Our customers with big, hilly gardens keep sending robotic mowers back. They get stuck on banks, or people give up on burying the boundary wire. I'd like us to do an all-wheel-drive robotic lawn mower that needs no wire. It should keep 2,500 m² in order within a 12-hour day, climb a 70% slope, get over roots and edging 50 mm high, and cut anywhere from 25 to 60 mm, set from the phone. Plan on 1.6 hours per charge at an average draw of 100 W. It lives outside and gets hosed down, so IP66, and it has to pass EN 50636-2-107.

We only sell online. It goes out by courier, fully assembled, so keep the mower itself under 24 kg and within 750 x 530 x 330 mm. We have no dealers. When a blade, the battery or a wheel gives up, or an outside panel arrives cracked, we want to post a part and have the customer fit it with ordinary hand tools, not ship the whole machine back.

We keep our charging dock. It charges a 21.6 V battery at 5 A through two spring jaws. They take flat blades 1.5 mm thick, 28 mm apart between centres and 143 mm above the ground. Count on 30,000 mowers a year. The shop price will be about €1,700, so it mustn't cost us more than €600 to build. How and where it's made is up to you.

## Design

## What the garden asks

- **Slope.** 70% is 35°. At 21.3 kg the pull is 21.3 × 9.81 × sin 35° = 120 N.
- **Area.** The front wheels turn at up to 75 rpm, which gives 0.62 m/s. At 0.6 m/s, a 240 mm cut with 10% overlap covers 467 m²/h, so 2,500 m² takes 5.4 h. Three recharges of 7.5 Ah at 5 A add 4.5 h, 9.9 h in all.
- **Energy.** 100 W for 1.6 h is 160 Wh. Eighteen cells give 21.6 V × 7.5 Ah = 162 Wh.
- **Knock.** For a rear wheel dropping off the edging I allow five times half the weight: 522 N on one wheel.

## Grip, turning and twist

| Question | Chosen | Rejected, and why |
|---|---|---|
| Drive | A motor in each hub | Rear drive only: with the weight shared evenly it needs a grip of 1.4 on a 70% slope, against 0.7 |
| Steering | Each front wheel has its own motor, ±90° | Skid steering scrubs the turf. Turning about the middle of the rear axle needs 64° (392 wheelbase, 191 half track), in opposite directions, which a track rod can't give |
| Uneven ground | Fixed front carrier, sprung rear arms | A rocking carrier with the same 29 mm of twist swings the pod roofs 10 mm sideways, so the nose must be narrower or the pods wider apart |
| Cut | One disc between the axles, cutting 240 mm | A 180 mm cut takes 13 h. Side by side, two discs cutting 240 mm each need 524 mm for their shields alone, and the limit is 530 |
| Finding its way | Cameras and satellite receiver | A laser turret has 36 mm left under the height limit, and costs more |

## One hub for four wheels

Cost settles this: front and rear wheels share one motor, gear set and pair of castings, 120,000 sets a year. Only rim, tyre and trim differ. An 18-tooth sun drives three planets on a fixed carrier, and the 78-tooth ring turns the shell, so the ratio is 78/18 = 4.33.

| Axis | Needs | Has |
|---|---|---|
| Wheel | 5.9 N m, if the rear pair alone holds the slope (60 N × 99 mm) | 6 N m rated, 12 peak; motor 1.5 × 4.33 = 6.5 before losses |
| Steering | 1.8 N m: half the weight on one wheel, grip 0.8, at the tyre's edge (104 × 0.8 × 22 mm) | 3 N m; motor 1.1 × 54/18 = 3.3 before losses |
| Deck lift | about 20 N | 100 N |
| Disc | depends on the grass, to be tested | 0.45 N m at 2,800 rpm, 132 W |

The hub's bearings stand 31 mm inboard and 11.5 mm outboard of the tread's middle, so in the knock the outer one takes 522 × 31/42.5 = 381 N. The axle is 12 mm with a 6.8 mm bore for the cable. At its cable slot the knock bends it with 522 × 54.5 = 28.4 N m, about 320 MPa. Plain 303 stainless would yield, so it is 420, hardened. The stress peak at the slot's edge and its fatigue have yet to be worked out.

The steering axis stands over the middle of the tread, so the drive force doesn't turn the wheel. The worm gear motor holds the angle without power.

## Rear arms

Each arm pivots 167 mm inboard of its wheel and swings from −4° to +6°. The strut's line passes 85 mm from the pivot, so the knock puts 522 × 167/85, or about 1,000 N, into it. One cast bridge on the lid takes both struts.

## Keeping feet and water out

Six blades swing freely on the disc, so they fold back from a stone. The shield's skirt ends 4 mm below them, and a free-turning skid disc 8 mm below them carries the deck over bumps. The deck can float up 15 mm. The side guards close the flanks to 51 mm above the ground, level with the teeth of the comb under the front carrier. They are also the widest point, 10 mm beyond the wheel caps, so they take the scrapes.

Lifting is sensed at all four wheels: a front wheel drops 4 mm when it leaves the ground, and a rear arm droops. The stop paddle has two separate channels. A stop cuts the drives and shorts the wheel and blade windings, which brakes them.

The main electronics, battery and lift sit in one tub with a screwed lid. A 4 mm cord between them is squeezed by 1 mm, and a rubber bellows closes the floor round the moving blade motor.

## Pieces, materials and processes

| Pieces | Material | Process and what it asks |
|---|---|---|
| Tub, lid | PA6-GF30, 4 mm | Moulded; 1.5° draft, side cores for the end bosses |
| Top, flanks, nose, tail, pod shells | ASA, 2.5 mm | Moulded; stands sun, needs no paint |
| Bumper, side guards | PC-ABS | Moulded; tougher, for knocks |
| Carrier, gearcases, legs, arms, strut bridge, axle bracket, hub castings, motor cup | Aluminium A380 | Die-cast; only the seats, pin holes and threads that need it are machined |
| Sun, ring, planet carrier, steering gears | Sintered steel | Pressed; teeth, flats and dogs come with no cutting |
| Planets | Acetal | Moulded; cheap and quiet |
| Axles; kingpins | Stainless 420; 303 | Turned, milled, ground |
| Rims and tyres | PA6-GF30, TPE | Tyre moulded over the rim |
| Blades | Stainless 420 | Cut from strip, hardened, ground |
| Battery bracket; charging contacts | Galvanised steel; phosphor bronze | Stamped |

Bought: hub motor kits, worm gear motors, angle encoders, blade and lift motors, dampers, bearings, seals, battery, computer, antenna and cameras.

## Cables that turn with the wheels

A front motor's cable leaves through the hollow axle, rises through the leg and the 12 mm bore of the kingpin, and takes the steering in a loose loop under the pod's roof. Rear cables run inside the arms. Each hub motor has a sealed plug in its leg or arm.

## Building and mending

1. Fit lift, motor cup, boards and computer into the tub.
2. Bolt on carrier, pods and rear arms, then thread and plug the leads while the tub is open.
3. Close the lid; add bridge, struts, sides, rear panel and top.
4. Fit bumper, wheels, shield and disc.
5. Plug in the battery from below and close its hatch.

The customer changes a blade with one screw, the battery with four screws and a plug, and a wheel with two M5 screws and a plug. Each side guard has two screws of its own, but they go in from behind the side frame, so the top cover, the rear wheel and then the whole side come off first.

## Check against the brief

- **Size and mass:** met, 661 x 475 x 294 mm and 21.3 kg, with the front wheels straight. Steered, they reach 546 mm across, so the mower is packed with them straight. The hub brakes aren't in the 21.3 kg, and must stay under 2.7 kg together.
- **2,500 m² in 12 h:** 9.9 h on paper; time lost in turns, in raising and lowering the deck at edging, and at the slow end of each charge is to be tested.
- **70% slope:** missed, as the mower can't stand on it with the power cut. Torque is met with all four wheels pulling, at 30 N × 99 mm = 3 N m each against 6 rated. For the rear pair alone it isn't shown: 5.9 N m leaves out rolling drag, and above 21.5 kg, hub brakes included, the pair would need more than its rated 6 N m, so the motors' heat has to be worked out. Grip on wet grass is to be tested. Shorted motors let a stopped mower creep downhill. Each of the four hubs must get a brake that a spring closes when the power is cut, as two braked wheels alone would need a grip of 1.4; its torque, mass, draw, cost and room in the hub have to be worked out.
- **50 mm edging:** to be tested. The side guards and the front axle clamps end 51 mm up, as at 49 mm the guards would scrape on it, and at 48 mm a root between the wheels could catch the clamps. That leaves 1 mm on firm, level ground, and less where the tyres sink in or a climb squeezes the rear springs. A foot under the guards still has about 110 mm to go to the blades, and whether it can reach them is to be tested. At the lowest cut the screw under the skid disc is 11 mm above the ground, so the controller stops the mower before edging and raises the deck to the top, which takes 10 s and brings the screw to 61 mm. Whether the cameras see every edge and root in time is to be tested.
- **Cut 25 to 60 mm:** met, 20 to 70 mm by the lift motor. Setting it from the phone needs an app, which isn't shown yet.
- **1.6 h:** not met over the battery's life. At 100 W only a new one run flat lasts, with 1.62 h and no reserve for ageing, so cells of more capacity must go in and the charging time be worked out again. The average draw is to be tested, as the blade alone takes 132 W at its rated load.
- **IP66 and EN 50636-2-107:** to be tested.
- **No wire:** to be tested. Cameras and satellite receiver are in, but where the receiver gets its correction signal has to be settled.
- **Dock:** met in the sizes given; blades 1.5 mm thick, 28 mm apart, 143 mm up. You still have to confirm that the jaws reach them, 51 mm behind the bumper's front.
- **Courier:** to be tested. Upside down, a 20 g shock presses the 1.2 kg battery on its bracket with 235 N. Alone, the bracket would bend by about 1.3 mm and load each of its two screws with about 1,250 N, so two posts under the lid, backed by the strut bridge, stop it after 0.3 mm, at about 290 N a screw. At 162 Wh the battery is over the 100 Wh limit for simplified lithium shipping, so mower and spare pack travel as Class 9 dangerous goods, and a carrier that takes them must be found.
- **Repair at home:** met for blades, battery and wheels. Outer panels need only hand tools too, but a cracked guard or flank is a longer job.
- **€600:** not costed. The shared hub, cameras in place of a laser, sintered gears and acetal planets serve it.

Still open: beyond 29 mm of twist a wheel lifts, as it does with one wheel on a 50 mm root. Whether the other three pull it over is to be tested; if not, the rear arms need more travel. The acetal planets carry 103 N per tooth contact at peak torque (12 N m / 3 / 39 mm), and their life is to be tested. The strut knock passes through four screws in the plastic lid, up to about 740 N each as the bridge pries on the lid's far edge, also to be tested.

I haven't drawn the hub brakes or chosen the cells of more capacity yet, so the model below lacks them. I won't release it until they are in.

design.py (build123d, millimetres) builds the pieces and their assembly, and ends with product, the parts list, where each made piece names the folder of its shop programs. Its other words: bodies: what moves as one, the first standing still; joins: how the copies of a body hold; joints: a tree, each at 0 in the pose drawn; stops: copies that meet at the end of a range; loops: pins that close a linkage; couples: gears, screws, belts and cables; rolls: how it runs on the floor; springs: their two ends; cables: drawn only; order: each copy with the way it comes from, and how far; show: about six seconds of the product at work; along: threaded on before the wire is fixed; slings: cloth or cord fast to two bodies; yearly: how many are made in a year; spec: the ratings, loads, sizes and flows of such a product; drives: what moves each axis. Part 1 of 5:

FILE: design.py
"""All-wheel-drive robotic lawn mower. x runs to the rear, y to the mower's right; the origin is on the ground under the rear axle."""

from functools import cache
from math import acos, atan2, copysign, cos, degrees, dist, pi, radians, sin, sqrt, tan

from build123d import *


UP, DOWN, FORE, AFT, RIGHT, LEFT = (0, 0, 1), (0, 0, -1), (-1, 0, 0), (1, 0, 0), (0, 1, 0), (0, -1, 0)
CUT, KEEP = Mode.SUBTRACT, Mode.INTERSECT
SIDES = {"Left": -1, "Right": 1}

# Outlines are lists of corners (u, v, radius); those of symmetric pieces give the right half. Levels are (height, inset).

# ---- Axes
WHEELBASE = 392
HALF_TRACK = 191
FRONT_R, REAR_R = 79, 99  # over the lugs
KINGPIN = (-WHEELBASE, HALF_TRACK)
DECK_X = -207
CUT_HIGH, CUT_LOW = 70, 20
DECK_FLOAT = 15
STEER = 90  # each way
ARM_PIVOT = (24, 101)  # y, z
ARM_RANGE = (-4, 6)
WHEEL_DROP = 4  # of a front wheel that leaves the ground
BUMPER_TRAVEL, STOP_TRAVEL = 7, 4

# ---- Mouldings and their screws
WALL = 2.5
GAP = 0.3  # between covers
SHUT_OFF = 3  # lean of an edge where the halves of a mould shut
BOND = 0.1  # play of a round seat that is bonded
BIG, SMALL = 3.9, 2.9  # thread-forming screws
PILOT = {BIG: 3.1, SMALL: 2.3}
CLEAR = {BIG: 4.4, SMALL: 3.3}
BOSS = {BIG: 7.8, SMALL: 6}

# ---- Top cover and shoulder band
# x, half width, height in the middle and at the edge, fullness of the section
CROWN = [(-520, 66, 230, 209, 5), (-478, 71, 233, 212, 4.6), (-440, 74, 239, 224, 3.5), (-398, 78, 247, 236, 2.6), (-342, 84, 258, 250, 2.2), (-284, 89, 268, 260, 2),
         (-225, 92, 276, 269, 2), (-160, 94, 283, 275, 2), (-80, 94, 289, 281, 2), (0, 94, 292, 284, 2), (75, 94, 292, 284, 2)]
# Points on the cover's edge, each with the point at the foot of the band below it
SHOULDER = [((-503, 0, 231), (-503.5, 0, 205)), ((-502, 28, 231), (-502.5, 28, 205)), ((-500, 50, 228), (-500.5, 50.5, 202)), ((-492, 65, 218), (-492.5, 65.5, 192)),
            ((-474, 72, 213), (-474, 72.6, 187)), ((-440, 74, 222), (-440, 75.5, 202)), ((-398, 78, 234), (-398, 81, 216)), ((-342, 84.5, 247), (-342, 88, 233)),
            ((-284, 89.5, 257), (-284, 93, 244)), ((-231, 93, 265), (-231, 96.5, 251)), ((-164, 95.5, 272), (-164, 101, 258)), ((-117, 94, 276), (-115, 104, 262)),
            ((-71, 90, 280), (-68, 104.5, 264)), ((-27, 83, 283), (-18, 99, 265)), ((8, 73, 285), (22, 87, 265)), ((29, 60, 287), (53, 69, 265)),
            ((40, 38, 288), (67, 43, 265)), ((44, 0, 289), (72, 0, 265))]
SHOULDER_LEVELS = (200, 297)
GATE_LAND = 94.7  # a flat on the cover's edge
BAND_FRONT = -360
ROOF_Z = 265  # of the rear overhang
TRIM_FROM, TRIM_TIP, TRIM_RISE, TRIM_RIBS, TRIM_STEP = -46, -24, 0.058, 3, 0.6
BAND_FOOT = [(BAND_FRONT, 229), (-335, 233.5), (-264, 244.5), (-195, 254), (-126, 262), (-80, ROOF_Z), (TRIM_FROM, ROOF_Z)]
BAND_OPENING = [(-380, 52, 0), (-312, 52, 10), (-296, 68, 10), (-88, 68, 25), (-62, 24, 10), (-6, 24, 15)]
BAND_SCREWS = [(-335, 66, 240), (-195, 78, 259)]
TAIL_SCREWS = [(-32, 58, ROOF_Z + WALL), (14, 38, ROOF_Z + WALL)]
NOSE_SCREW = (-466, 28, 222.5)

# ---- Control panel, in its own tilted frame
PANEL = Location((-190, 0, 272.5), (0, -6, 0))
PANEL_PLAN = [(-85, 53, 34), (87, 55, 40)]
DISH_PLAN, DISH_HEIGHT = [(-150, 72, 55), (97, 73, 52)], 9
PANEL_LEDGE = 4.5
WELL_PLAN, WELL_DEPTH = [(-47, 43, 9), (33, 46, 4)], 8
PADDLE_PLAN, PADDLE_HEIGHT, PADDLE_RAKE = [(41, 45, 4), (62, 45.5, 16), (79, 26, 14)], 11.5, 5
# The paddle can't cock fore and aft in its long guides, and is free to rock sideways: wherever it is pressed, one of its two magnets goes down by 3.3 or more.
PADDLE_X, PADDLE_POST_Y, PADDLE_POST_D, PADDLE_GUIDE, PADDLE_ROCK, STOP_MAGNET_Y = 59, 18, 7.2, (-18, 4), 1.2, 33
WELL_DRAIN, SPOUT_Z = (-43.8, 25), -20  # at the well's low edge; the spouts end below the board
KEYS, KEY_PLAN = [(13, y) for y in (-24, 0, 24)], [(-8, 9, 2.5), (8, 9, 2.5)]
MAT_PLAN, MAT_T, MAT_RIM = [(-1, 37.5, 8), (27, 37.5, 8)], 1.2, (2, 0.5)  # the rim is bonded to the panel all round
DISPLAY_X, DISPLAY_PLAN, DISPLAY_WINDOW = -20, [(-14, 29, 2), (14, 29, 2)], [(-21, 38, 5), (20, 38, 2)]
RAIN_X, RAIN_Y, RAIN_PAD = -67, 6, [(-7, 14, 6.5), (7, 14, 6.5)]
PADDLE_WALL = 2.2
TROUGH_PLAN, TROUGH_Z, STOP_MAGNET_Z, TROUGH_DRAIN = [(-9, 39, 8.5), (9, 39, 8.5)], -14, -9.5, (PADDLE_X - 6, 8.5)  # under the paddle
STOP_SPRING, STOP_SPRING_ROOM = dict(wire=0.9, outer=12, active_coils=6, free_length=29), 22.5
ELECTRODE = [(0, -9), (0.9, -9), (1.2, -8.6), (1.2, 0), (2.4, 0), (2.4, 0.8), (1.8, 1.4), (0, 1.4)]
WINDOW_T = 1
PANEL_SCREWS, PANEL_BOARD_Z, KEY_SWITCH, KEY_PLAY = [(-37, 35), (26.5, 38)], -17, 2.1, 0.25

# ---- Flanks, side frames and guards
WING = [(-380, 222, 190), (-205, 253.5, 211), (-40, 268, 212)]  # x, height of the upper facet at y = 100, width at z = 135
WING_FALL, WING_LEAN, WING_CREASE = 0.4, 0.12, 16
FRONT_ARCH = ((-312, 193, 194), 0.373, -0.373)  # a point of the wall, and its slope along y and z
REAR_ARCH = ((-55, 122, 255), -0.455, 0.164)
FLANK_EDGE = [(-361, 275, 0), (-361, 226, 0), (-313, 195, 14), (-285, 134, 14), (-133, 134, 12), (-112, 224, 14), (-60, 275, 0)]
FRAME_EDGE = [(-359, 290, 0), (-359, 150, 0), (-298, 150, 0), (-286, 118, 4), (-264, 118, 3), (-258, 74, 6), (-152, 74, 6), (-146, 118, 3), (-112, 118, 4), (-100, 150, 0), (0, 150, 0), (0, 290, 0)]
FLANK_SCREWS = [(-272, 143, 193), (-152, 145, 200), (-140, 203, 193)]  # x, z, y
FRAME_EARS, FRAME_EAR_Y = (-238, -172), 175.5
FRAME_TABS = [(-235, 84, 242.5), (-128, 84, 243.5)]
SIDE_CAMERA, SIDE_LENS_D = (-240, 199, 178), 7
CAMERA_POCKET = [(210, [(-272, 192, 5), (-260, 152, 5), (-203, 152, 5), (-214, 192, 5)]), (203, [(-262, 189, 4), (-253, 163, 4), (-216, 163, 4), (-221, 189, 4)])]
SIDE_WINDOW = [(-12, 8, 2), (-9.5, -8, 2), (10, -7, 2), (11.5, 8, 2)]
GUARD_Y, GUARD_RIM = 237.5, 213
GUARD_SECTION = [(200, 125, 0), (231, 124.5, 2), (GUARD_Y, 100, 8), (GUARD_Y, 68, 8), (231.5, 51.5, 2), (200, 51, 0)]
GUARD_PLAN = [(-312, 195, 0), (-277, 238, 14), (-138, 238, 14), (-66, 195, 0)]
GUARD_EDGE = [(-284, 126, 12), (-298, 98, 14), (-278, 50, 14), (-118, 50, 14), (-102, 82, 18), (-124, 126, 12)]
GUARD_SCREWS = [(-240, 224, 90), (-170, 224, 90)]

# ---- Tail
OVERHANG_PLAN = [(-90, 124, 0), (30, 111, 300), (116, 76, 60), (123, 0, 400)]
OVERHANG_ROOF = [(-90, 108, 0), (0, 100, 150), (70, 67, 45), (76, 0, 300)]
OVERHANG_Z = (240, 255)
STRUT_CUTOUT = [(-12, 100, 0), (14, OVERHANG_Z[0], 18), (140, OVERHANG_Z[0], 0), (140, 100, 0)]
SKIRT_Z = 150
OVERHANG_SCREW = (64, 87)
REAR_PLAN = [(60, 85, 0), (86, 84, 14), (100, 56, 20), (101.5, 0, 900)]
REAR_SIDE = [(50, 62, 0), (79, 62, 4), (87, 84, 10), (102.5, 108, 20), (102.5, 260, 0), (50, 260, 0)]
REAR_EDGE, REAR_FROM, REAR_SEAM = [(100, 62.5, 0), (100, 243, 0)], 70, 122
REAR_SCREWS, REAR_SEAT = [(67, 135), (67, 220)], 89  # y, z; x of the heads
GRIP_PLAN, GRIP_Z = [(-49, -15, 4), (49, -15, 4), (49, 15, 4), (-49, 15, 4)], 219
GRIP_DEPTH, GRIP_LIP = 23.5, 3.5  # the fingers hook behind the lip
DOOR_SEAM_Y, REAR_SCOOP = 56, [(56, 95, 1), (50, 105, 8)]
PLAQUES, PLAQUE = [(27, 145), (27, 177)], (46, 24)
REAR_TEETH, REAR_NOTCH = (-48, -16, 16, 48), (21, 84)

# ---- Nose
NOSE_X, NOSE_BACK = -497, -450
NOSE_PLAN = [(NOSE_X, 72, 18), (-400, 76, 0)]
NOSE_FACE = [(73, 160, 2), (73, 203, 6), (62, 213, 10), (44, NOSE_SCREW[2], 10)]
LENS_Y, LENS_Z = 31.5, 206
BEZEL = [(39, 173, 10), (62, 200, 12), (46, 226, 12)]
BEZEL_DEPTH, BEZEL_RIM = 6, 7.5
LENS_POCKET = [(-14, -6.5, 2), (10, -6.5, 2), (16, 3, 2), (9, 9.5, 2), (-9, 9.5, 3)]
NOSE_WINDOW = [(46, 195, 1), (50.5, 200, 4), (41, 217.5, 5)]
LAMP_SLOT = [(30, 181, 1), (37, 187, 1)]
CAMERA_SCREW_Y = 50
CHIN_X, CHIN_Z, CHIN_HALF = -488, (116.5, 159.7), 72
BAY, BAY_DEPTH = [(45, 134.5, 4), (45, 175, 0)], 10
CONTACT_Y, CONTACT_Z, CONTACT = 14, 143, (24, 7, 1.5)
CONTACT_TAIL, CONTACT_EYE = 5, (20.5, 1.8)  # the step to the tail takes the dock's push
CONTACT_OUTLINE = [(0, CONTACT[1] / 2, 2.5), (BAY_DEPTH, CONTACT[1] / 2, 0), (BAY_DEPTH, CONTACT_TAIL / 2, 0), (CONTACT[0], CONTACT_TAIL / 2, 1)]
CHIN_SCREW = (-460, 40, 127)
DRIVER_SLOT = 7  # in the chin's floor, under the nose screws

# ---- Bumper and comb
BUMPER_PLAN = [(-539, 75, 500), (-527, 150, 250), (-494, 230, 0), (-420, 230, 0)]
BUMPER_LEVELS = [(88, 11), (97, 0), (120, 0), (146, 27)]
BUMPER_FACE = [(140, 90, 200), (209.5, 96, 3), (209.5, 125, 5), (160, 140, 80), (123, 143, 2), (114, 134, 2)]
BUMPER_BACK = [(-502, 110, 150), (-485, 225, 0), (-400, 225, 0)]
BUMPER_DASHES, DASH_Z, RELIEF = [(131, 134), (135.5, 138), (139.5, 141.5), (143, 144.5), (146, 166)], (116.4, 118.9), 0.4
BUMPER_SCREWS = [(25, 108, -520), (128, 112, -514), (178, 110, -500)]  # y, z, x of the bosses' mouths
BUMPER_ROD = (62, 105)  # y, z
HALL_D, HALL_LENGTH, MAGNET, BUMPER_MAGNET, BUMPER_SENSOR = 6, 15, (6, 3), (6, 6), (13, 126)
COMB_TEETH, COMB_PITCH, COMB_Z = 7, 31.6, (86, 92)
TOOTH_SIDE = [(-453, 90, 0), (-452, 66, 3), (-445, 51, 2), (-428, 51, 2), (-412, 90, 0)]

# ---- Steering pods
POD_PLAN = [(-454, 81, 12), (-440, 165, 200), (-424, 226, 15), (-350, 226, 15), (-366, 81, 12)]
POD_TOP = [(-453, 87, 12), *POD_PLAN[1:4], (-365.3, 87, 12)]
POD_FLOOR, POD_SEAM, POD_ROOF, POD_HEIGHT = 186, 222, 241, 247
POD_STEP = [(103.5, 170, 0), (105.5, 208, 5), (118, POD_SEAM, 8), (250, POD_SEAM, 0), (250, 170, 0)]
POD_POSTS = [(-427, 148), (-375.5, 125), (-367, 212)]
LIGHT_ZONE, LIGHT_WIDTH = [(-460, 171, 0), (-410, 171, 0), (-364, 208, 0), (-364, 250, 0), (-460, 250, 0)], 9.5
POD_LOUVRES, LOUVRE_Z, LOUVRE = (112.5, 117.5, 122.5, 127.5), (192.5, 199.5), (2.6, 4)  # blind; width and slant
LAMP_AT, LAMP_LEAD, LAMP_LEAD_D, LAMP_HOLE, POD_VENT = (-392, 212), (-385, 106), 1.5, 4, (-428, 118)

# ---- Wheels: z runs outward from the middle of the tread
FRONT_WHEEL = dict(r=FRONT_R, tread=75.5, half=22, lugs=12, lug=8, ring=70.5, face=23, dish=16, crown=27.5)
REAR_WHEEL = dict(r=REAR_R, tread=92.5, half=26, lugs=15, lug=8.5, ring=86, face=29, dish=22, crown=36.5)
RIM_WALL = 4
RING_FLAT, RING_EYE = 0.62, 0.525  # as shares of the wheel's radius, like the cap's sizes
CAP_BAR, CAP_CROSS = (0.73, 0.145, 0.23), (0.7, 0.15, 0.24)  # reach, half width at the tip and at the hub
CAP_ANGLE, CAP_SCREW_R, CAP_BADGE, REFLECTOR_AT, REFLECTOR = 45, 24, 0.15, 0.555, (15, 5, 1.5)

# ---- Sealed tub and lid
TUB_PLAN = [(-448, 52, 10), (-322, 52, 20), (-282, 166, 22), (-128, 166, 22), (-88, 74, 20), (78, 74, 16)]
FLOOR_Z, RIM_Z, LUG_Z, LID_TOP = 120, 160, 146, 245
TUB_WALL, TUB_DRAFT, FLANGE = 4, 1.5, 7
INSIDE_Z = FLOOR_Z + TUB_WALL
SUMP_X, SUMP_Z, SKID_RIBS, SKID_Z = 19, 82, (16, 48, 70.7), 63
HATCH_Z, HATCH_PLAN, HATCH_SCREWS = 100, [(20, 72.4, 2), (75.3, 72.4, 13)], [(34, 65.2), (58, 65.2)]
FOAM, GASKET, BATTERY_PAD = (3, 2.1), (0.7, 4.9), [(30, 36, 5), (61, 36, 5)]  # free and squeezed; the gasket's edges, from the battery
SEAL_D, SEAL_OFFSET, SEAL_GROOVE, SEAL_SQUEEZE = 4, 2.4, 5.4, 1
LID_SCREWS = [(-457.5, 0), (-432, 61.5), (-365, 61.5), (-311, 112), (-262, 175.5), (-205, 175.5), (-148, 175.5), (-99.5, 124), (-50, 83.5), (8, 83.5), (87.5, 38)]
LID_SIDE = [(-460, 150, 0), (-460, 204, 0), (-272, LID_TOP, 30), (90, LID_TOP, 0), (90, 150, 0)]
LID_SECTION = [(180, 150, 0), (180, 178, 0), (61, LID_TOP + 3, 0)]
FLOOR_RIBS, RIB_T, RIB_HEIGHT = [((-378.5, 36), (-239.5, 36)), ((-314, 60), (-40, 60)), *(((x, 60), (x, 162)) for x in (-238, -207, -176))], 2.4, 5  # from, to
GROMMET_D, BUNG_SQUEEZE, CABLE_D = 12, 0.5, 4
BUNG_HOLES = {"single": [(0, 0, CABLE_D)], "twin": [(-2.5, 0, CABLE_D), (2.5, 0, 3.5)], "triple": [(2.6, 0, 3), (-1.3, -2.25, 2.2), (-1.3, 2.25, 2.2)]}
FLOOR_GROMMETS, FRONT_GROMMET, TOP_GROMMET = [(-408, 18), (-20, 58)], (20, 138), (-252, 0)
SOUNDER, SOUNDER_D, VENT, VENT_D = (-335, 0), 36, (-290, 0), 10

# ---- Electronics
BOARD_T, BOARD_Z, BOARD_SIZE, BOARD_AT, BOARD_EDGE = 1.6, 133, (120, 92), (-208, 108), 5
BOARD_HOLES = [(u * (BOARD_SIZE[0] / 2 - BOARD_EDGE), v * (BOARD_SIZE[1] / 2 - BOARD_EDGE)) for u in (-1, 1) for v in (-1, 1)]
PANEL_BOARD = [(-43, 21, 1), (-39.5, 21, 1), (-39.5, 29, 1), (-43, 29, 1), (-43, 43, 3), (66, 43, 3), (66, 26, 3), (34, 26, 3)]
DISPLAY, MOTOR_PLUG, CAMERA_PLUG = (26, 56, 7), (CABLE_D, 9, 24), (2.2, 6, 18)  # plugs: cable, outside, length
PLUG_GRIP, CAMERA_PLUG_Y = 7, 27
COMPUTER_SCREWS, COMPUTER_Z = [(-86, 30), (-20, 30)], 141
BATTERY, BATTERY_SCREW = (26, 70, 56, 110), (8, 28, 137)  # front, back, half width, height of the shoulders
BATTERY_TIER = (40, 140)  # half width and height of the pack's middle, where eight cells stand on ten; its socket is on the shoulder beside them
BATTERY_Z = SUMP_Z + TUB_WALL + FOAM[1]
STRAP_T, STRAP_BEND, STRAP_ENDS, STRAP_HALF, STRAP_CORNER, STRAP_TOP = 2, 2, (0, 62), 38, 5, BATTERY_Z + BATTERY_TIER[1] + FOAM[1]  # the battery's bracket
CRADLE_Y, CRADLE_TOP = (16, 48), 126
STRAP_STOP = (46, 24)  # posts under the lid, over the middle of the bracket's pad
ANTENNA_X, ANTENNA_Z, ANTENNA_SCREW_Y = -50, 231, 32
LIFT_SENSOR, LIFT_SENSOR_Z = (-4, 64), 117.5
FUSE_AT = (52, 7.6)
# The middle of each socket on its board
MAIN_SOCKETS = {"Battery": (52, 27), "Thermistor": (41, 38), "Drive board supply": (52, -24), "Charging contacts": (30, 37), "Left pod": (-42, 38), "Right pod": (-24, 38), "Lift motor": (3, 38),
                "Control panel": (-54, 7), "Hall switches": (-54, -18), "Drive board": (-38, -39), "Computer": (-21, -39), "Sounder": (-7, -39)}
DRIVE_SOCKETS = {"Supply": (0, -40.3), "Main board": (-26, 0), "FL": (-35.4, 37), "BLADE": (0, 37), "RL": (35.4, 37), "FR": (-35.4, -37), "RR": (35.4, -37)}
PANEL_SOCKETS = {"Main board": (-39, -12), "Rain electrodes": (-39, 12)}

# ---- Front carrier and bumper guides
CARRIER_FOOT = [(-455, 104, 6), (-364, 104, 6)]
BEAM_PLAN, COLUMN_PLAN = [(-452, 96, 3), (-367, 96, 3)], [(-455, 80, 12), (-451.5, 105, 5), (-363, 105, 5), (-366, 80, 12)]
CAST_WALL = 4
CARRIER_SCREWS, COMB_SCREWS = [(-435, 36), (-382, 36)], [(-438, 78), (-380, 78)]
COMB_PILOT = 3.5  # drilled, for thread-forming screws in aluminium
COLUMN_SCREWS, COLUMN_LEAD = [(-439, 92.5), (-377.5, 92.5)], (-422, 94)
POD_GROMMET_D, POD_LEADS = 10, [(-2, CABLE_D), (2.25, 3.5)]
ROD_D, ROD_CHAMFER, ROD_THREAD = 8, 0.6, 21
# The bumper hangs on its rods in rubber, so that a blow at one end swings it and works one rod alone. After its travel it meets two buffers, with 4.5 still to go to the chin.
BUMPER_MOUNT, BUFFER = (6.1, 11, 17, 3), (13, 20)  # bore, waist, flange and its thickness; bore and outside
BUSH_8, BUSH_10, BUSH_20 = (8, 10, 5.5, 15), (10, 12, 7, 18), (20, 23, 11.5, 30)  # bore, outside, length, flange
BUMPER_SPRING = dict(wire=0.9, outer=12, active_coils=9, free_length=54)

# ---- Steering but for the leg
SINTER_PLAY, SEAT_PRESS = 0.1, 0.01  # of a sintered bore on its shaft, and of an N7 seat on its bearing
# The kingpin turns and slides in two bushes. The mower's weight holds its collar against the lower one; lifted, it drops until its gear lies on the upper one, over the drop switch.
KINGPIN_D, KINGPIN_BORE, KINGPIN_FLATS, KINGPIN_Z, KINGPIN_COLLAR, KINGPIN_NOTCH = 20, 12, 18, (169, 236), 192.5, (5, 230.5)
KINGPIN_SEAL, KINGPIN_PLUG_Z = (22, 32, 4), (212, 222)
STEER_MODULE, PINION_TEETH, WHEEL_TEETH, STEER_GEAR_Z, PINION_Z, PINION_ANGLE, STEER_MOTOR_TOP = 1, 18, 54, (222, 230), (219, 230), 262, 214
PINION = tuple(centre + STEER_MODULE * (PINION_TEETH + WHEEL_TEETH) / 2 * way(radians(PINION_ANGLE)) for centre, way in zip(KINGPIN, (cos, sin)))
GEAR_MOTOR_HOLES = [(u, v) for u in (-9, 9) for v in (4, -26)]
POD_BASE, POD_LIP, POD_LEDGE, POD_SEAL_D, POD_SEAL_GAP = 190, 227, 223.5, 2, 1.5
ENCODER_RING, ENCODER_Z, READER_POST, READER_Z, READER_T = (32, 40), (213, 223), (-420, 172), 213.5, 3
DROP_POST, DROP_SWITCH, DROP_GAP = (-417, 204), (8, 23, 8), 0.8  # width, length, height; the gap to the dropped gear
DROP_Z = STEER_GEAR_Z[0] - WHEEL_DROP - DROP_GAP - DROP_SWITCH[2]
LEG_PLAN = [(13, -84, 3), (34.5, 29, 28.3)]
LEG_SIDE = [(-83, 73.4, 0), (-54, 73.4, 0), (-52.5, 130, 30), (-36, 163, 6), (-28, 167, 6), (32, 167, 0), (32, 180, 0), (-33, 180, 12), (-44, 172, 12), (-80, 104, 30)]
LEG_ROOM = [(-78.8, 60, 0), (40, 60, 0), (40, 175.5, 0), (-31.5, 175.5, 8), (-40.5, 169, 8), (-75.6, 103, 26)]
LEG_WALL, LEG_HUB_Z, STOP_LUG, STOP_LUG_HEIGHT, STOP_ANGLE = 4.5, 184, (18.5, 24, 3), 5.6, 111

# ---- Hub motor: z runs outward from the middle of the tread
HUB_R, HUB_NOSE_R, HUB_LUG_R, HUB_FLANGE = 49, 14.5, 55, -20
HUB_MOUTH, HUB_END, HUB_NOSE_Z, HUB_RIM_R, HUB_COVER_T, SPIGOT_D, SPIGOT_Z = -28, (7.5, 10.5), 18, 51, 5, 92, -22
AXLE_D, AXLE_END, AXLE_FLATS, AXLE_SHOULDER, RUN_OUT = 12, -83, 10, -59, 1.5
AXLE_BORE, AXLE_BORE_END, AXLE_SLOT, AXLE_PLUG_Z, LEAD_D, LEAD_SLOT = 6.8, -20, (-54.5, -47.5), (-40.5, -33.5), 5, (-23, -20)
BEARING_6001, BEARING_3800, BEARING_608, HUB_SEAL = (12, 28, 8), (10, 19, 7), (8, 22, 7), (12, 22, 7)
INNER_BEARING_Z, ROTOR_BEARING_Z, OUTER_BEARING_Z, HUB_SEAL_Z = -35, -16.5, 8, -42.5
HUB_O_RING, SPIGOT_PLAY = (95, 2), 0.06
STATOR_D, STATOR_Z, ROTOR_D, SUN_HUB_D, SUN_FLATS = 70, (-25, -11), 80, 24.5, 23
HUB_MODULE, SUN_TEETH, PLANET_TEETH, RING_TEETH, RING_D, HUB_GEAR_Z = 1, 18, 30, 78, 90, (-5, 2.5)
RING_DOG, DOG_HEIGHT, DOGS = [(41.2, 4, 0.8), (44.1, 4, 0.8)], 2.5, 4  # they carry the wheel's torque into the shell
PLANET_R, PLANET_PIN_D, CARRIER_Z, CARRIER_FLATS = HUB_MODULE * (SUN_TEETH + PLANET_TEETH) / 2, 6, (3, 6.5), 8.1
RIVET_D, RIVET_HEAD = 5, 6.4  # the planet pins' ends, upset into countersinks
CLAMP_SCREW, CLAMP_T, NOTCH_DEPTH, EAR_HEIGHT = (16, -71), 8, 5.6, 14  # x and z of the screws

# ---- Rear suspension
ARM_PLAN = [(-42, 13, 2), (2, 13, 2), (2, 40, 30), (14, 100, 30), (14, 132, 3), (-14, 132, 3), (-14, 104, 30), (-42, 44, 20)]
ARM_SIDE, ARM_WALL = [(10, 91, 0), (99, 91, 0), (104, REAR_R - NOTCH_DEPTH, 0), (135, REAR_R - NOTCH_DEPTH, 0), (135, 111, 0), (10, 111, 0)], 4.5
PIN_D, PIN_X, BRACKET_LUGS, BRACKET_SCREWS = 10, (-50, 14), [(-50, -43.1), (3.1, 10)], [(-34, 24), (-6, 24)]
PIN_GROOVE = (8, 60, 61.1)  # diameter, and from the head
STRUT_X, STRUT_FOOT, STRUT_HEAD = 43, (111, 78), (102, 208)
STRUT_LENGTH = dist(STRUT_FOOT, STRUT_HEAD)
EYE_D, EYE_RING, EYE_WIDTH, CHEEK = 16, (24, 11), 20.6, (10.5, 14.9)
HOOD_POCKETS, HOOD_FLOOR = 5, (222, 225)
STRUT_SPRING, SPRING_Z, SEAT_T = dict(wire=4.5, outer=40, active_coils=8, free_length=77.5), (27, 98), 4
SEAT_RELIEF = (17, 4)  # reach and width of the slit behind the seat's bore, which lets its jaws spring over the rod
LOWER_CHEEKS = [(91, 69, 0), (125, 69, 0), (124.5, 91, 0), (91.5, 91, 0)], [(91, 69, 0), (117, 69, 6), (120.5, 78, 0), (117, 91, 6), (91.5, 91, 0)]
UPPER_CHEEK = [(76, 248.5, 0), (77, 220, 8), (96, 198.5, 6), (108, 198.5, 5), (111.5, 208, 0), (108, 224, 0), (94, 242, 0), (92.5, 248.5, 0)]
HOOD_ROOM = [(65, 190, 0), (65, LID_TOP, 0), (90, LID_TOP, 0), (91, HOOD_FLOOR[0], 0), (125, HOOD_FLOOR[0], 0), (125, 190, 0)]
BRIDGE_PLAN, BRIDGE_PLATE, BRIDGE_SCREWS = [(14, 60, 6), (28, 91, 3), (70, 91.5, 5)], 3.5, [(22, 48), (64, 48)]
BRIDGE_RIB = (5, 12)  # width and height
# The webs that carry the strut's fork, one on each side of its eye: from and to in y, and the outline in x and z
ARM_WEBS = [((90, 96.5), [(6, 91, 0), (13.6, 91, 0), (19, 69, 6), (57.3, 69, 0), (56.9, 91, 0), (32, 91, 4), (17, 109, 0), (6, 109, 0)]),
            ((118, 124), [(12, 93.4, 0), (24, 93.4, 0), (28, 69, 0), (32, 69, 0), (31.7, 95, 0), (28.5, 99.5, 0), (12, 99.5, 0)])]

# ---- Cutting deck: x from the disc's axis, drawn at the highest cut
GUIDE_ROD, LEAD_X, HOME_X, ROD_Z = (46, 40), 68, 97, (115.5, 240.5)
ROD_FLOAT = 0.6  # the left rod guides; the right one stands in slots and finds the pitch of the bushes
BALL_BUSH, BUSH_GROOVES, BUSH_TUBE = (8, 15, 45), (14.3, 1.1, 35), (21, 32.6)  # bore, outside, length; root, width, span; diameter, length
YOKE_Z, YOKE_PAD, YOKE_PLAN = (187, 199), (65, 40), [(54, 14, 6), (57.6, 26, 3), (57.6, 47, 3), (72, 47, 3), (72, 23.3, 1), (103.3, 23.3, 3)]
CUP_Z, CUP_R, CUP_FLOOR = (96, 215), (38.8, 40), 4
CUFFS, CUFF_HEIGHT, FOLD_R, FOLDS, BELLOWS_T = [(43.4, INSIDE_Z), (39.8, 193)], 6, (41, 47.8), 5, 1.2  # inside radius and foot of each cuff
MOTOR_O_RING = (54, 2)
TOWER_PLAN, TOWER_Z, TOWER_SCREWS = [(47, 27, 4), (107, 27, 4)], (135, 206), [(82, 35), (101, 35)]
NEMA_17, NUT_CIRCLE, LEAD = 31, 8, 2
SHIELD_R, SHIELD_Z, SHIELD_WALL, MOTOR_SCREW_R, SHAFT_D, SHAFT_FLAT = 131, CUT_HIGH - 4, 3.2, 22, 10, 4
SHIELD_EYE, SHIELD_SCREW_R, SHIELD_THREAD = 27, 35.2, 9
DISC_R, DISC_Z, DISC_SCREW_R, HUB_Z, HUB_FLANGE_T = 105, (72, 75), 19, (71, 83), 5
BLADES, BLADE_R, BLADE, BLADE_EYE, BLADE_BEVEL, BLADE_PLAY, BLADE_SOCKET = 6, 95, (35, 18, 0.6), (10, 6.3), 20, 1.2, (3, 2)
BLADE_RELIEF, SKID_R, SKID_BEARING_Z = (3.1, 0.9), 82, 64

# ---- Standard parts
TAPPING_HEADS = {BIG: (7.4, 3.2), SMALL: (5.5, 2.4)}
CAP_HEADS, BUTTON_HEADS = {3: (5.5, 3), 4: (7, 4), 5: (8.5, 5)}, {4: (7.6, 2.2), 5: (9.5, 2.75)}
INNER_RINGS = {BEARING_608: 12.5, BEARING_3800: 12.9, BEARING_6001: 17.1}
WASHER_M4, WASHER_M6, LARGE_M6 = (4.3, 9, 0.8), (6.4, 12, 1.6), (6.4, 18, 1.6)
DAMPER_D, DAMPER_ROD_D, PISTON_Z = 28, 8, (72, 78)
CIRCLIPS = {15: (14.3, 1, 3.6, 2.2, 1.7, 3.3), 20: (19, 1.2, 4, 2.6, 2, 3.6)}  # DIN 471: groove, thickness, lug, back, plier hole, gap
SHOULDER_SCREW_D = 8  # shoulder diameter, h8
SHOULDER_SCREW_L = 30  # shoulder length, +0.25 / 0
SHOULDER_SCREW_M = 6  # thread, major diameter
SHOULDER_SCREW_PITCH = 1  # thread pitch
SHOULDER_SCREW_B = 11  # thread length below the shoulder, neck included
SHOULDER_SCREW_NECK = 4.58  # neck diameter between thread and shoulder
SHOULDER_SCREW_NECKW = 2.6  # neck length, without thread
SHOULDER_SCREW_RELIEF = 2  # grinding relief under the head, where the shoulder doesn't guide
SHOULDER_SCREW_HEAD = 13  # head diameter
SHOULDER_SCREW_K = 5.5  # head height
SHOULDER_SCREW_HEX = 4  # hexagon socket, across flats
SHOULDER_SCREW_SOCKET = 3.3  # socket depth


# ======== Features that many pieces use


def slope(angle):
    return tan(radians(angle))


def both(half):
    """The whole outline from its right half, where v runs across."""
    return [*half, *((u, -v, *r) for u, v, *r in reversed(half) if v)]


def across(half):
    """The whole outline from its right half, where u runs across."""
    return [*half, *((-u, v, *r) for u, v, *r in reversed(half) if u)]


def pairs(places):
    """Each place and its mirror image."""
    return [(p[0], side * p[1], *p[2:]) for p in places for side in (-1, 1)]


def oblong(u0, u1, v0, v1, r=0):
    return [(u0, v0, r), (u1, v0, r), (u1, v1, r), (u0, v1, r)]


def shifted(corners, du, dv):
    return [(u + du, v + dv, r) for u, v, r in corners]


def circle_of(radius, count, z=0, start=0):
    return [(radius * cos(a), radius * sin(a), z) for a in (radians(start + 360 * k / count) for k in range(count))]


def outline(corners, at=0, inset=0, along="z"):
    """A sketch with rounded corners, square to an axis; inset draws its edges in."""
    spot = lambda p: {"z": (p.X, p.Y, at), "x": (at, p.X, p.Y), "y": (p.X, at, p.Y)}[along]
    points = [Vector(u, v) for u, v, _ in corners]
    hand = copysign(1, sum(a.cross(b).Z for a, b in zip(points, points[1:] + points[:1])))
    bends = []
    for k, p in enumerate(points):
        a, b = (p - points[k - 1]).normalized(), (points[(k + 1) % len(points)] - p).normalized()
        turn = atan2(a.cross(b).Z, a.dot(b))
        p += Vector(-a.Y - b.Y, a.X + b.X) * (hand * inset / (1 + a.dot(b)))
        r = corners[k][2] and max(corners[k][2] - inset * copysign(1, turn * hand), 0.4)
        reach = r * tan(abs(turn) / 2)
        bends.append([p - a * reach, p + (b - a).normalized() * (r / cos(turn / 2) - r), p + b * reach] if r else [p])
    edges = []
    for bend, following in zip(bends, bends[1:] + bends[:1]):
        if len(bend) == 3:
            edges.append(Edge.make_three_point_arc(*map(spot, bend)))
        edges.append(Edge.make_line(spot(bend[-1]), spot(following[0])))
    return Face(Wire(edges))


def drafted(wide, narrow, inset=0, angle=1):
    """Two levels with draft between them."""
    return [(wide, inset), (narrow, inset + abs(narrow - wide) * slope(angle))]


def taper(corners, levels, along="z", mode=Mode.ADD):
    """One outline lofted through levels."""
    loft([outline(corners, at, inset, along) for at, inset in levels], ruled=True, mode=mode)


def prism(corners, start, end, along="z", inset=0, mode=Mode.ADD):
    way = {"z": UP, "x": AFT, "y": RIGHT}[along]
    extrude(outline(corners, start, inset, along), end - start, dir=way, mode=mode)


def section(profile):
    """The half section (r, z) of a round piece."""
    return Face(Wire.make_polygon([(r, 0, z) for r, z in profile]))


def turned(profile, mode=Mode.ADD):
    revolve(section(profile), Axis.Z, mode=mode)


def set_round(profile, places, way, within=None, outside=None, mode=Mode.ADD):
    """A round feature at each place, its axis along way, trimmed to a body if one is given."""
    feature = Solid.revolve(section(profile), 360, Axis.Z)
    copies = [Plane(place, z_dir=way).location * feature for place in places]
    copies = [copy & within if within else copy - outside if outside else copy for copy in copies]
    add([solid for copy in copies for solid in copy.solids()], mode=mode)


def pegs(places, steps, way=UP, mode=Mode.ADD, **trim):
    """Posts or holes; steps are (distance along way, diameter)."""
    set_round([(0, steps[0][0]), *((d / 2, s) for s, d in steps), (0, steps[-1][0])], places, way, mode=mode, **trim)


def holes(places, d, length, way=UP, angle=0, start=0):
    """Holes that narrow along way."""
    pegs(places, [(start, d), (length, d - 2 * (length - start) * slope(angle))], way, CUT)


def bosses(mouths, length, way=UP, screw=BIG, bore=None, **trim):
    """Hollow bosses, each from its mouth along way into the wall that carries it."""
    inner, outer = (bore / 2, bore / 2 + 2) if bore else (PILOT[screw] / 2, BOSS[screw] / 2)
    lean = length * slope(1 if bore else 0.6)
    set_round([(inner, 0), (outer, 0), (outer + lean, length), (inner - (0 if bore else lean), length)], mouths, way, **trim)


def blind_bosses(mouths, depth, way=UP, screw=BIG):
    """Closed bosses behind a wall, for screws that come from its far side."""
    pegs(mouths, [(1, BOSS[screw] + 0.5), (depth + 2, BOSS[screw])], way)
    holes(mouths, PILOT[screw], depth, way, 0.6)


def cups(floors, length, way=UP, screw=BIG, floor=WALL, **trim):
    """Wells for a screw head or a boss, each opening along way from its floor."""
    room, lean = BOSS[screw] + 1.2, 2 * length * slope(1.5)
    pegs(floors, [(-floor, room + 3.8), (length, room + 4 + lean)], way, **trim)
    pegs(floors, [(-floor - 1, CLEAR[screw]), (0, CLEAR[screw]), (0, room), (length + 0.1, room + lean)], way, CUT)


def slotted(x, y, d, play):
    """The outline of a round hole, lengthened across by play."""
    return shifted(oblong(-d / 2, d / 2, -(d + play) / 2, (d + play) / 2, d / 2 - 0.15), x, y)


def fork(u, v, way, screw=BIG, length=14):
    """The outline of a slot for a screw at (u, v), open toward way (du, dv), with draft."""
    w, (a, b) = CLEAR[screw] / 2, way
    return [(u + a * s - b * t, v + b * s + a * t, r) for s, t, r in ((-w, -w, w - 0.3), (length, -w - 0.3, 0), (length, w + 0.3, 0), (-w, w, w - 0.3))]


def teeth(module, count, thinning=0.1, inner=False):
    """The sketch of an involute spur gear with a tooth on +x; inner gives the room in a ring gear."""
    pitch = module * count / 2
    base = pitch * cos(radians(20))
    root, tip = pitch - module * (0.9 if inner else 1.25), pitch + module * (1.25 if inner else 1)
    involute = lambda r: tan(a := acos(min(base / r, 1))) - a
    half = lambda r: (pi * module / 2 + (thinning if inner else -thinning)) / (2 * pitch) + involute(pitch) - involute(r)
    at = lambda r, a: (r * cos(a), r * sin(a))
    low = max(root, base)
    edges = []
    for k in range(count):
        mid = 2 * pi * k / count
        rising, falling = ([at(r, mid + side * half(r)) for r in (low, (low + tip) / 2, tip)] for side in (-1, 1))
        foot, next_foot = at(root, mid + half(low)), at(root, mid + 2 * pi / count - half(low))
        edges += [Edge.make_three_point_arc(*rising), Edge.make_line(rising[2], falling[2]), Edge.make_three_point_arc(*falling[::-1])]
        if low > root:
            edges += [Edge.make_line(falling[0], foot), Edge.make_line(next_foot, at(low, mid + 2 * pi / count - half(low)))]
        edges.append(Edge.make_three_point_arc(foot, at(root, mid + pi / count), next_foot))
    return Face(Wire(edges))


def left_hand(piece):
    return mirror(piece, Plane.XZ)


def level(places, z, dx=0):
    """Places in plan and their mirror images, at a height."""
    return list(dict.fromkeys(pairs([(x + dx, y, z) for x, y in places])))


def flatted(d, across_flats, start, end, sides=(-1, 1), mode=CUT):
    """A round with flats toward y."""
    with BuildPart(mode=Mode.PRIVATE) as bar:
        pegs([(0, 0, start)], [(0, d), (end - start, d)])
        prism(oblong(-d, d, *(side * (across_flats / 2 if side in sides else d) for side in (-1, 1))), start, end, mode=KEEP)
    add(bar.part, mode=mode)


def o_ring_groove(size, face):
    """The groove below a face that squeezes a ring of this bore and cord by a quarter."""
    r, cord = sum(size) / 2, size[1]
    turned([(r + 0.7 * cord, face), (r + 0.65 * cord, face - 0.75 * cord), (r - 0.65 * cord, face - 0.75 * cord), (r - 0.7 * cord, face)], CUT)


def lead_in(d, mouth, floor, chamfer=0.5):
    """The half section of a cored seat that is bored to d afterwards and keeps a chamfer at its mouth."""
    way = copysign(1, floor - mouth)
    return [(d / 2 + chamfer, mouth), (d / 2 - 0.15, mouth + way * (chamfer + 0.4)), (d / 2 - 0.42, floor - way * 0.2)]


def sleeve(inner, outer, start, end, mode=Mode.ADD):
    """A plain tube, by its diameters."""
    turned([(inner / 2, start), (outer / 2, start), (outer / 2, end), (inner / 2, end)], mode)


# ======== Top cover, shoulder band and tail


@cache
def crown(drop=0):
    """All that lies under the crowned top, lowered by drop."""
    sections = []
    for x, half, middle, edge, fullness in CROWN:
        top = [Vector(x, half * s, middle - drop - (middle - edge) * abs(s) ** fullness) for s in (k * 0.2 for k in range(-6, 7))]
        feet = [Vector(x, p.Y, 140) for p in (top[-1], top[0])]
        sections.append(Face(Wire([Edge.make_spline(top, parameters=list(range(len(top)))), *Wire.make_polygon([top[-1], *feet, top[0]], close=False).edges()])))
    with BuildPart() as body:
        loft(sections)
    return body.part


def shoulder_ring(z, inset=0):
    """The sketch of the band's ruled outside at a height."""
    half = [Vector(foot) + (Vector(top) - Vector(foot)) * ((z - foot[2]) / (top[2] - foot[2])) for top, foot in SHOULDER]
    ring = half + [Vector(p.X, -p.Y, z) for p in half[-2:0:-1]]
    edge = [Vector(top) for top, _ in SHOULDER + SHOULDER[-2::-1]]
    run = [sum((b - a).length for a, b in zip(edge[:k], edge[1:k + 1])) for k in range(len(edge))]
    ways = [(ring[(k + 1) % len(ring)] - p).normalized() + (p - ring[k - 1]).normalized() for k, p in enumerate(ring)]
    points = [p + Vector(way.Y, -way.X).normalized() * inset for p, way in zip(ring, ways)]
    return Face(Wire([Edge.make_spline(points, periodic=True, parameters=run)]))


@cache
def shoulder(inset=0):
    with BuildPart() as body:
        loft([shoulder_ring(z, inset) for z in SHOULDER_LEVELS], ruled=True)
    return body.part


def trim_top(x, share=1):
    return ROOF_Z + (x - TRIM_FROM) * TRIM_RISE * share


@cache
def dish(grow=0):
    """The hollow in the top cover round the control panel."""
    with BuildPart() as body:
        loft([PANEL * outline(both(PANEL_PLAN), -grow, -GAP - grow * 1.6), PANEL * outline(both(DISH_PLAN), DISH_HEIGHT - grow, -grow * 0.8)], ruled=True)
    return body.part


@cache
def make_top_cover():
    with BuildPart() as seat:
        taper(both(PANEL_PLAN), [(-1, -3.2), (-2 * WALL, -2.2)])
    with BuildPart() as recess:
        taper(both(PANEL_PLAN), [(1, -0.9), (-WALL, -GAP)])
        taper(both(PANEL_PLAN), drafted(-1, -8, PANEL_LEDGE, 8))
        taper(both(PADDLE_PLAN), drafted(-1, -8, -3.6, 8))
    with BuildPart() as cover:
        add(crown(0))
        add(crown(WALL) - dish(WALL), mode=CUT)
        add(shoulder(0.6), mode=KEEP)
        taper(oblong(-520, 60, -GATE_LAND, GATE_LAND), drafted(200, 300, 0, 0.6), mode=KEEP)
        add(PANEL * seat.part)
        add(dish(0), mode=CUT)
        add(PANEL * recess.part, mode=CUT)
        bosses(pairs([BAND_SCREWS[0], *TAIL_SCREWS]), 28, within=crown(WALL / 2))
        bosses(pairs([BAND_SCREWS[1]]), 22, within=crown(WALL / 2))
        bosses(pairs([NOSE_SCREW]), 16, screw=SMALL, within=crown(WALL / 2))
    return cover.part


@cache
def make_shoulder_band():
    with BuildPart() as band:
        add(shoulder(0) & crown(WALL + GAP))
        add(shoulder(3.2) & crown(2 * WALL + GAP), mode=CUT)
        prism([*((x, z, 0) for x, z in BAND_FOOT), (90, trim_top(90), 0), (90, 300, 0), (BAND_FRONT + 2, 300, 0)], -130, 130, "y", mode=KEEP)
        taper(both(BAND_OPENING), drafted(235, 300), mode=CUT)
        cups(pairs(BAND_SCREWS + TAIL_SCREWS), 26, within=crown(1.5 * WALL + GAP))
    return band.part


@cache
def make_tail_trim():
    with BuildPart() as trim:
        for rib in range(1, TRIM_RIBS + 1):
            share = rib / TRIM_RIBS
            with BuildPart(mode=Mode.PRIVATE) as layer:
                prism([(TRIM_TIP, ROOF_Z, 0), (90, ROOF_Z, 0), (90, trim_top(90, share), 0), (TRIM_TIP, trim_top(TRIM_TIP, share), 0)], -130, 130, "y")
                add(shoulder(-0.2 - TRIM_STEP * (TRIM_RIBS - rib)), mode=KEEP)
            add(layer.part)
        add(shoulder(3.2), mode=CUT)
    return trim.part


def arch_x(arch, y, z):
    (x0, y0, z0), along_y, along_z = arch
    return x0 + along_y * (y - y0) + along_z * (z - z0)


@cache
def between_arches(inset=0):
    """The block between the front and the rear wheel arch, on the right."""
    with BuildPart() as block:
        loft([outline([(arch_x(arch, y, z), z, 0) for arch, z in ((FRONT_ARCH, 60), (REAR_ARCH, 60), (REAR_ARCH, 290), (FRONT_ARCH, 290))], y, inset * 1.09, "y") for y in (0, 226)], ruled=True)
    return block.part


@cache
def overhang_body(inset=0):
    with BuildPart() as body:
        plan, roof, edge = both(OVERHANG_PLAN), both(OVERHANG_ROOF), OVERHANG_Z[1] - inset * 0.75
        loft([outline(plan, SKIRT_Z - inset, inset - (edge - SKIRT_Z) * slope(1)), outline(plan, edge, inset), outline(roof, ROOF_Z - inset, inset * 0.3)], ruled=True)
    return body.part


@cache
def make_rear_overhang():
    with BuildPart() as overhang:
        add(overhang_body(0))
        add(overhang_body(WALL), mode=CUT)
        add([between_arches(-GAP), left_hand(between_arches(-GAP))], mode=CUT)
        prism(STRUT_CUTOUT, -140, 140, "y", mode=CUT)
        prism(oblong(-60, -12, -42, 42, 10), 255, 270, mode=CUT)
        holes(pairs(TAIL_SCREWS), CLEAR[BIG], 8, DOWN)
        bosses(pairs([(*OVERHANG_SCREW, LID_TOP + BRIDGE_PLATE)]), 16, screw=SMALL, within=overhang_body(WALL / 2))
    return overhang.part

@cache
def rear_body(inset=0):
    with BuildPart() as body:
        prism(both(REAR_PLAN), 55, 255, inset=inset)
        prism([(x, z - (z < 70) * 2 * inset, r) for x, z, r in REAR_SIDE], -95, 95, "y", inset, KEEP)
    return body.part


@cache
def make_rear_panel():
    width, height = PLAQUE
    grip, face = shifted(GRIP_PLAN, 0, GRIP_Z), REAR_PLAN[-1][0]
    duct = [(y, z + GRIP_LIP * (z > GRIP_Z), r) for y, z, r in grip]
    with BuildPart() as back:
        taper(duct, drafted(face, face - GRIP_DEPTH, -WALL - 0.6, 0.6), "x")
        taper(duct, drafted(face - GRIP_DEPTH, face, -0.6, 0.6), "x", CUT)
        add(rear_body(WALL / 2), mode=KEEP)
    with BuildPart() as relief:
        for y, z in across([(y, z) for y, z in PLAQUES]):
            prism(oblong(y - width / 2, y + width / 2, z - height / 2, z + height / 2, 2), 90, 110, "x")
        prism(oblong(-60, 60, REAR_SEAM - 0.6, REAR_SEAM + 0.6), 90, 110, "x")
        prism(oblong(-19, 19, REAR_SEAM, REAR_SEAM + 3.5, 1), 90, 110, "x")
        for side in (-1, 1):
            prism(oblong(side * DOOR_SEAM_Y - 0.6, side * DOOR_SEAM_Y + 0.6, REAR_SEAM, OVERHANG_Z[0]), 90, 110, "x")
        prism(across(REAR_SCOOP), 90, 110, "x")
        add(rear_body(0.6), mode=CUT)
    with BuildPart() as panel:
        add(rear_body(0))
        add(rear_body(WALL), mode=CUT)
        taper(across(REAR_EDGE), drafted(REAR_FROM, 110, 0, SHUT_OFF), "x", KEEP)
        add(back.part)
        taper(grip, drafted(face + 1, face - 6, 0, 2), "x", CUT)
        add(relief.part, mode=CUT)
        for y in REAR_TEETH:
            taper(oblong(y - REAR_NOTCH[0] / 2, y + REAR_NOTCH[0] / 2, 50, REAR_NOTCH[1], 3), drafted(105, 72), "x", CUT)
        cups([(REAR_SEAT, y, z) for y, z in across(REAR_SCREWS)], 14, AFT, within=rear_body(WALL / 2))
    return panel.part


# ======== Flanks, side frames and guards, drawn on the right


@cache
def wing(inset=0):
    """The body of the flank: an upper facet, a round crease and a leaning side."""
    sections = []
    for x, top, width in WING:
        y = (width - WING_LEAN * (top + 100 * WING_FALL - 135)) / (1 - WING_LEAN * WING_FALL)
        corners = [(60, top + 40 * WING_FALL, 0), (y, top - WING_FALL * (y - 100), WING_CREASE), (width + 75 * WING_LEAN, 60, 0), (60, 60, 0)]
        sections.append(outline(corners, x, inset, "x"))
    with BuildPart() as body:
        loft(sections)
    return body.part


@cache
def band_room():
    """The room that the flanks leave for the shoulder band."""
    with BuildPart() as room:
        foot = [(x, y + 1, 0) for _, (x, y, _) in SHOULDER[6:14]]
        prism([*foot, (foot[-1][0], 0, 0), (foot[0][0], 0, 0)], 40, 300)
    return room.part


@cache
def camera_pocket(grow=0):
    x, y, z = SIDE_CAMERA
    with BuildPart() as pocket:
        rings = [*CAMERA_POCKET, (y, shifted(SIDE_WINDOW, x, z))]
        loft([outline(corners, at - grow, -GAP - grow * 0.7, "y") for at, corners in rings], ruled=True)
    return pocket.part


@cache
def make_right_flank():
    x, y, z = SIDE_CAMERA
    with BuildPart() as flank:
        add(wing(0))
        add(wing(WALL) - camera_pocket(WALL), mode=CUT)
        taper(FLANK_EDGE, drafted(70, 225, -1.2, 0.6), "y", KEEP)
        add([band_room(), camera_pocket(0)], mode=CUT)
        holes([SIDE_CAMERA], 9, 4, LEFT)
        bosses([(u, w, v) for u, v, w in FLANK_SCREWS], 14, RIGHT, SMALL, within=wing(WALL / 2))
        bosses([(x + step, y - 9, z) for step in (-18, 18)], 16, RIGHT, SMALL, within=wing(WALL / 2) - camera_pocket(WALL / 2))
    return flank.part


@cache
def frame_body(inset=0):
    return wing(WALL + GAP + inset) & between_arches(inset)


@cache
def make_right_side_frame():
    x, _, z = SIDE_CAMERA
    with BuildPart() as tabs:
        for ear in FRAME_EARS:
            taper(oblong(ear - 9, ear + 9, LUG_Z - 3, LUG_Z), drafted(FRAME_EAR_Y - 7, 215, 0.1, -0.6), "y")
            prism(fork(ear, FRAME_EAR_Y, (0, -1)), LUG_Z - 6, LUG_Z + 3, mode=CUT)
        for u, v, w in FRAME_TABS:
            taper(oblong(u - 8, u + 8, w, w + 2.6), drafted(v - 6, 138, 0.06, -0.6), "y")
            prism(fork(u, v, (0, -1)), w - 3, w + 6, mode=CUT)
        add(frame_body(WALL / 2), mode=KEEP)
    with BuildPart() as frame:
        add(frame_body(0))
        add(frame_body(WALL), mode=CUT)
        taper(FRAME_EDGE, [*drafted(70, 204, -7, SHUT_OFF), (225, 0.25)], "y", KEEP)
        add(band_room(), mode=CUT)
        pegs([(0, 0, REAR_R + 14)], [(124, 130), (158, 210), (230, 214)], RIGHT, CUT)  # room for the rear wheel in bump
        taper(oblong(x - 36, x + 42, z - 27, z + 18, 8), drafted(220, 185), "y", CUT)
        add(tabs.part)
        cups([(u, w, v) for u, v, w in FLANK_SCREWS], 12, RIGHT, SMALL, 2, within=frame_body(WALL / 2))
        cups([(u, v - WALL, w) for u, v, w in GUARD_SCREWS], 15, LEFT, outside=frame_body(WALL / 2))
    return frame.part


@cache
def guard_body(inset=0):
    with BuildPart() as body:
        prism(GUARD_SECTION, -320, -60, "x", inset)
        prism(GUARD_PLAN, 40, 135, inset=inset, mode=KEEP)
        taper(GUARD_EDGE, drafted(GUARD_RIM - inset, 240, inset, 2), "y", KEEP)
    return body.part


@cache
def make_right_side_guard():
    with BuildPart() as guard:
        add(guard_body(0))
        add(guard_body(WALL), mode=CUT)
        bosses(GUARD_SCREWS, GUARD_Y - GUARD_SCREWS[0][1] - 1, RIGHT)
    return guard.part


def make_left_flank():
    return left_hand(make_right_flank())


def make_left_side_frame():
    return left_hand(make_right_side_frame())


def make_left_side_guard():
    return left_hand(make_right_side_guard())


@cache
def make_side_window():
    with BuildPart() as window:
        prism(SIDE_WINDOW, 0, WINDOW_T)
        holes([(0, 0, 0)], SIDE_LENS_D, WINDOW_T)
    return window.part


# ======== Nose


@cache
def nose_body(inset=0):
    with BuildPart() as body:
        prism(both(NOSE_PLAN), 150, 240, inset=inset)
        taper(across(NOSE_FACE), drafted(NOSE_BACK + inset, NOSE_X - 3, inset - 0.2, 0.6), "x", KEEP)
    return body.part


@cache
def make_nose_cover():
    x, y, z = NOSE_SCREW
    foot_x, foot_y = LID_SCREWS[1]
    with BuildPart() as feet:
        for side in (-1, 1):
            taper(oblong(*sorted((side * (foot_y - 6.5), side * 72)), RIM_Z + TUB_WALL, RIM_Z + TUB_WALL + 2.8), drafted(foot_x + 7, NOSE_X + 1, 0.28, -0.6), "x")
            prism(fork(foot_x, side * foot_y, (1, 0)), RIM_Z, RIM_Z + 9, mode=CUT)
        prism(both(NOSE_PLAN), 150, 240, inset=WALL / 2, mode=KEEP)
    with BuildPart() as nose:
        add(nose_body(0))
        add(nose_body(WALL), mode=CUT)
        taper(oblong(-69.5, 69.5, 150, RIM_Z + TUB_WALL + 1.5), drafted(NOSE_BACK + 1, NOSE_X + 14), "x", CUT)  # open below, for the cables
        add(feet.part)
        for side in (-1, 1):
            prism(fork(x, side * y, (1, 0), SMALL, 22), z - 6, z + 2, mode=CUT)
        holes([(NOSE_X, side * LENS_Y, LENS_Z) for side in (-1, 1)], 15, 3, AFT)
        bosses([(NOSE_X + 12, side * CAMERA_SCREW_Y, LENS_Z - 3) for side in (-1, 1)], 11, FORE, SMALL)
    return nose.part


@cache
def make_camera_bezel():
    face = NOSE_X - 2
    with BuildPart() as bezel:
        taper(across(BEZEL), [(NOSE_X, 0), (NOSE_X - BEZEL_DEPTH, 0.5)], "x")
        taper(across(BEZEL), [(NOSE_X - BEZEL_DEPTH, 1.8), (face, BEZEL_RIM)], "x", CUT)
        taper(across([(40, 189, 1), (45, 193, 1)]), [(face, 0), (face - 2, 0.7)], "x")
        taper(across(LAMP_SLOT), [(face, 0), (face + 1, 0.6)], "x", CUT)
        for side in (-1, 1):
            prism([(side * (LENS_Y - u), LENS_Z + v - 1.5, r) for u, v, r in LENS_POCKET], face, NOSE_X, "x", mode=CUT)
    return bezel.part


@cache
def make_camera_window():
    with BuildPart() as window:
        prism(across(NOSE_WINDOW), 0, WINDOW_T)
    return window.part


@cache
def make_chin():
    low, high = CHIN_Z
    x, y, z = CHIN_SCREW
    plan = both([(CHIN_X, CHIN_HALF - 1, 20), (-400, CHIN_HALF + 2, 0)])
    with BuildPart() as room:
        prism(plan, low, high + 5, inset=WALL)
        taper(oblong(-90, 90, low + WALL, high + 9), drafted(-440, CHIN_X), "x", KEEP)
        taper(across(BAY), [(CHIN_X, -WALL - 0.6), (CHIN_X + BAY_DEPTH + WALL, 1)], "x", CUT)
    with BuildPart() as chin:
        prism(plan, low - 1, high + 1)
        taper(oblong(-90, 90, low, high), drafted(NOSE_BACK - 2, CHIN_X - 2, 0, 0.6), "x", KEEP)
        add(room.part, mode=CUT)
        taper(across(BAY), [(CHIN_X, 0), (CHIN_X + BAY_DEPTH, 3)], "x", CUT)
        cups([(x - WALL, side * y, z) for side in (-1, 1)], x - WALL - CHIN_X, FORE, SMALL)
        seats = pairs([(CHIN_X + WALL + 8, *BUMPER_SENSOR)])
        bosses(seats, 9, FORE, bore=HALL_D + BOND)
        holes(seats, HALL_D + BOND + 0.3, 5.2, FORE, 1.7)
        for side in (-1, 1):
            slot = oblong(side * CONTACT_Y - CONTACT[2] / 2, side * CONTACT_Y + CONTACT[2] / 2, CONTACT_Z - CONTACT_TAIL / 2, CONTACT_Z + CONTACT_TAIL / 2)
            taper(slot, drafted(CHIN_X + BAY_DEPTH + 1, CHIN_X + BAY_DEPTH + 6, -2, 2), "x")
            prism(slot, CHIN_X, CHIN_X + 20, "x", -BOND / 2, CUT)
            prism(fork(NOSE_SCREW[0], side * NOSE_SCREW[1], (1, 0), length=16), low - 1, low + WALL + 1, inset=(CLEAR[BIG] - DRIVER_SLOT) / 2, mode=CUT)
    return chin.part


@cache
def make_charging_contact():
    with BuildPart() as contact:
        prism(both(CONTACT_OUTLINE), 0, CONTACT[2])
        holes([(CONTACT_EYE[0], 0, 0)], CONTACT_EYE[1], CONTACT[2])
    return contact.part


# ======== Bumper and comb


@cache
def bumper_body(inset=0):
    with BuildPart() as body:
        taper(both(BUMPER_PLAN), [(z + copysign(inset * 0.4, 108 - z), step + inset) for z, step in BUMPER_LEVELS])
        taper(across(BUMPER_FACE), drafted(-478, -545, inset - 0.3), "x", KEEP)
    return body.part


@cache
def behind_bumper(offset=0):
    with BuildPart() as body:
        prism(both(BUMPER_BACK), 80, 150, inset=offset)
    return body.part


@cache
def make_bumper_shell():
    low, top = DASH_Z
    with BuildPart() as dashes:
        for (start, end), side in ((dash, side) for dash in BUMPER_DASHES for side in (-1, 1)):
            prism([(side * y, z, 0) for y, z in ((start, low), (end, low), (end + 1, top), (start + 1, top))], -545, -510, "x")
        add(bumper_body(RELIEF), mode=CUT)
    with BuildPart() as shell:
        add(bumper_body(0))
        add([bumper_body(WALL), behind_bumper(0)], mode=CUT)
        add(dashes.part, mode=CUT)
        bosses([(x, side * y, z) for y, z, x in BUMPER_SCREWS for side in (-1, 1)], 22, FORE, within=bumper_body(WALL / 2))
    return shell.part


@cache
def make_bumper_back():
    face = BUMPER_BACK[0][0]
    with BuildPart() as back:
        taper(across(BUMPER_FACE), drafted(-478, face - 3, 0.5), "x")
        add(behind_bumper(0), mode=KEEP)
        add(behind_bumper(WALL), mode=CUT)
        for y, z, x in BUMPER_SCREWS:
            cups([(x + WALL, side * y, z) for side in (-1, 1)], face + 17 - x, AFT, outside=behind_bumper(WALL / 2))
        holes([(face, side * BUMPER_ROD[0], BUMPER_ROD[1]) for side in (-1, 1)], BUMPER_MOUNT[1], 3, AFT)
        seats, (d, length) = pairs([(face + WALL, *BUMPER_SENSOR)]), BUMPER_MAGNET
        pegs(seats, [(1, d + 4.2), (length + 2, d + 4)], FORE)
        holes(seats, d + 2 * BOND, length, FORE, 0.6)
    return back.part
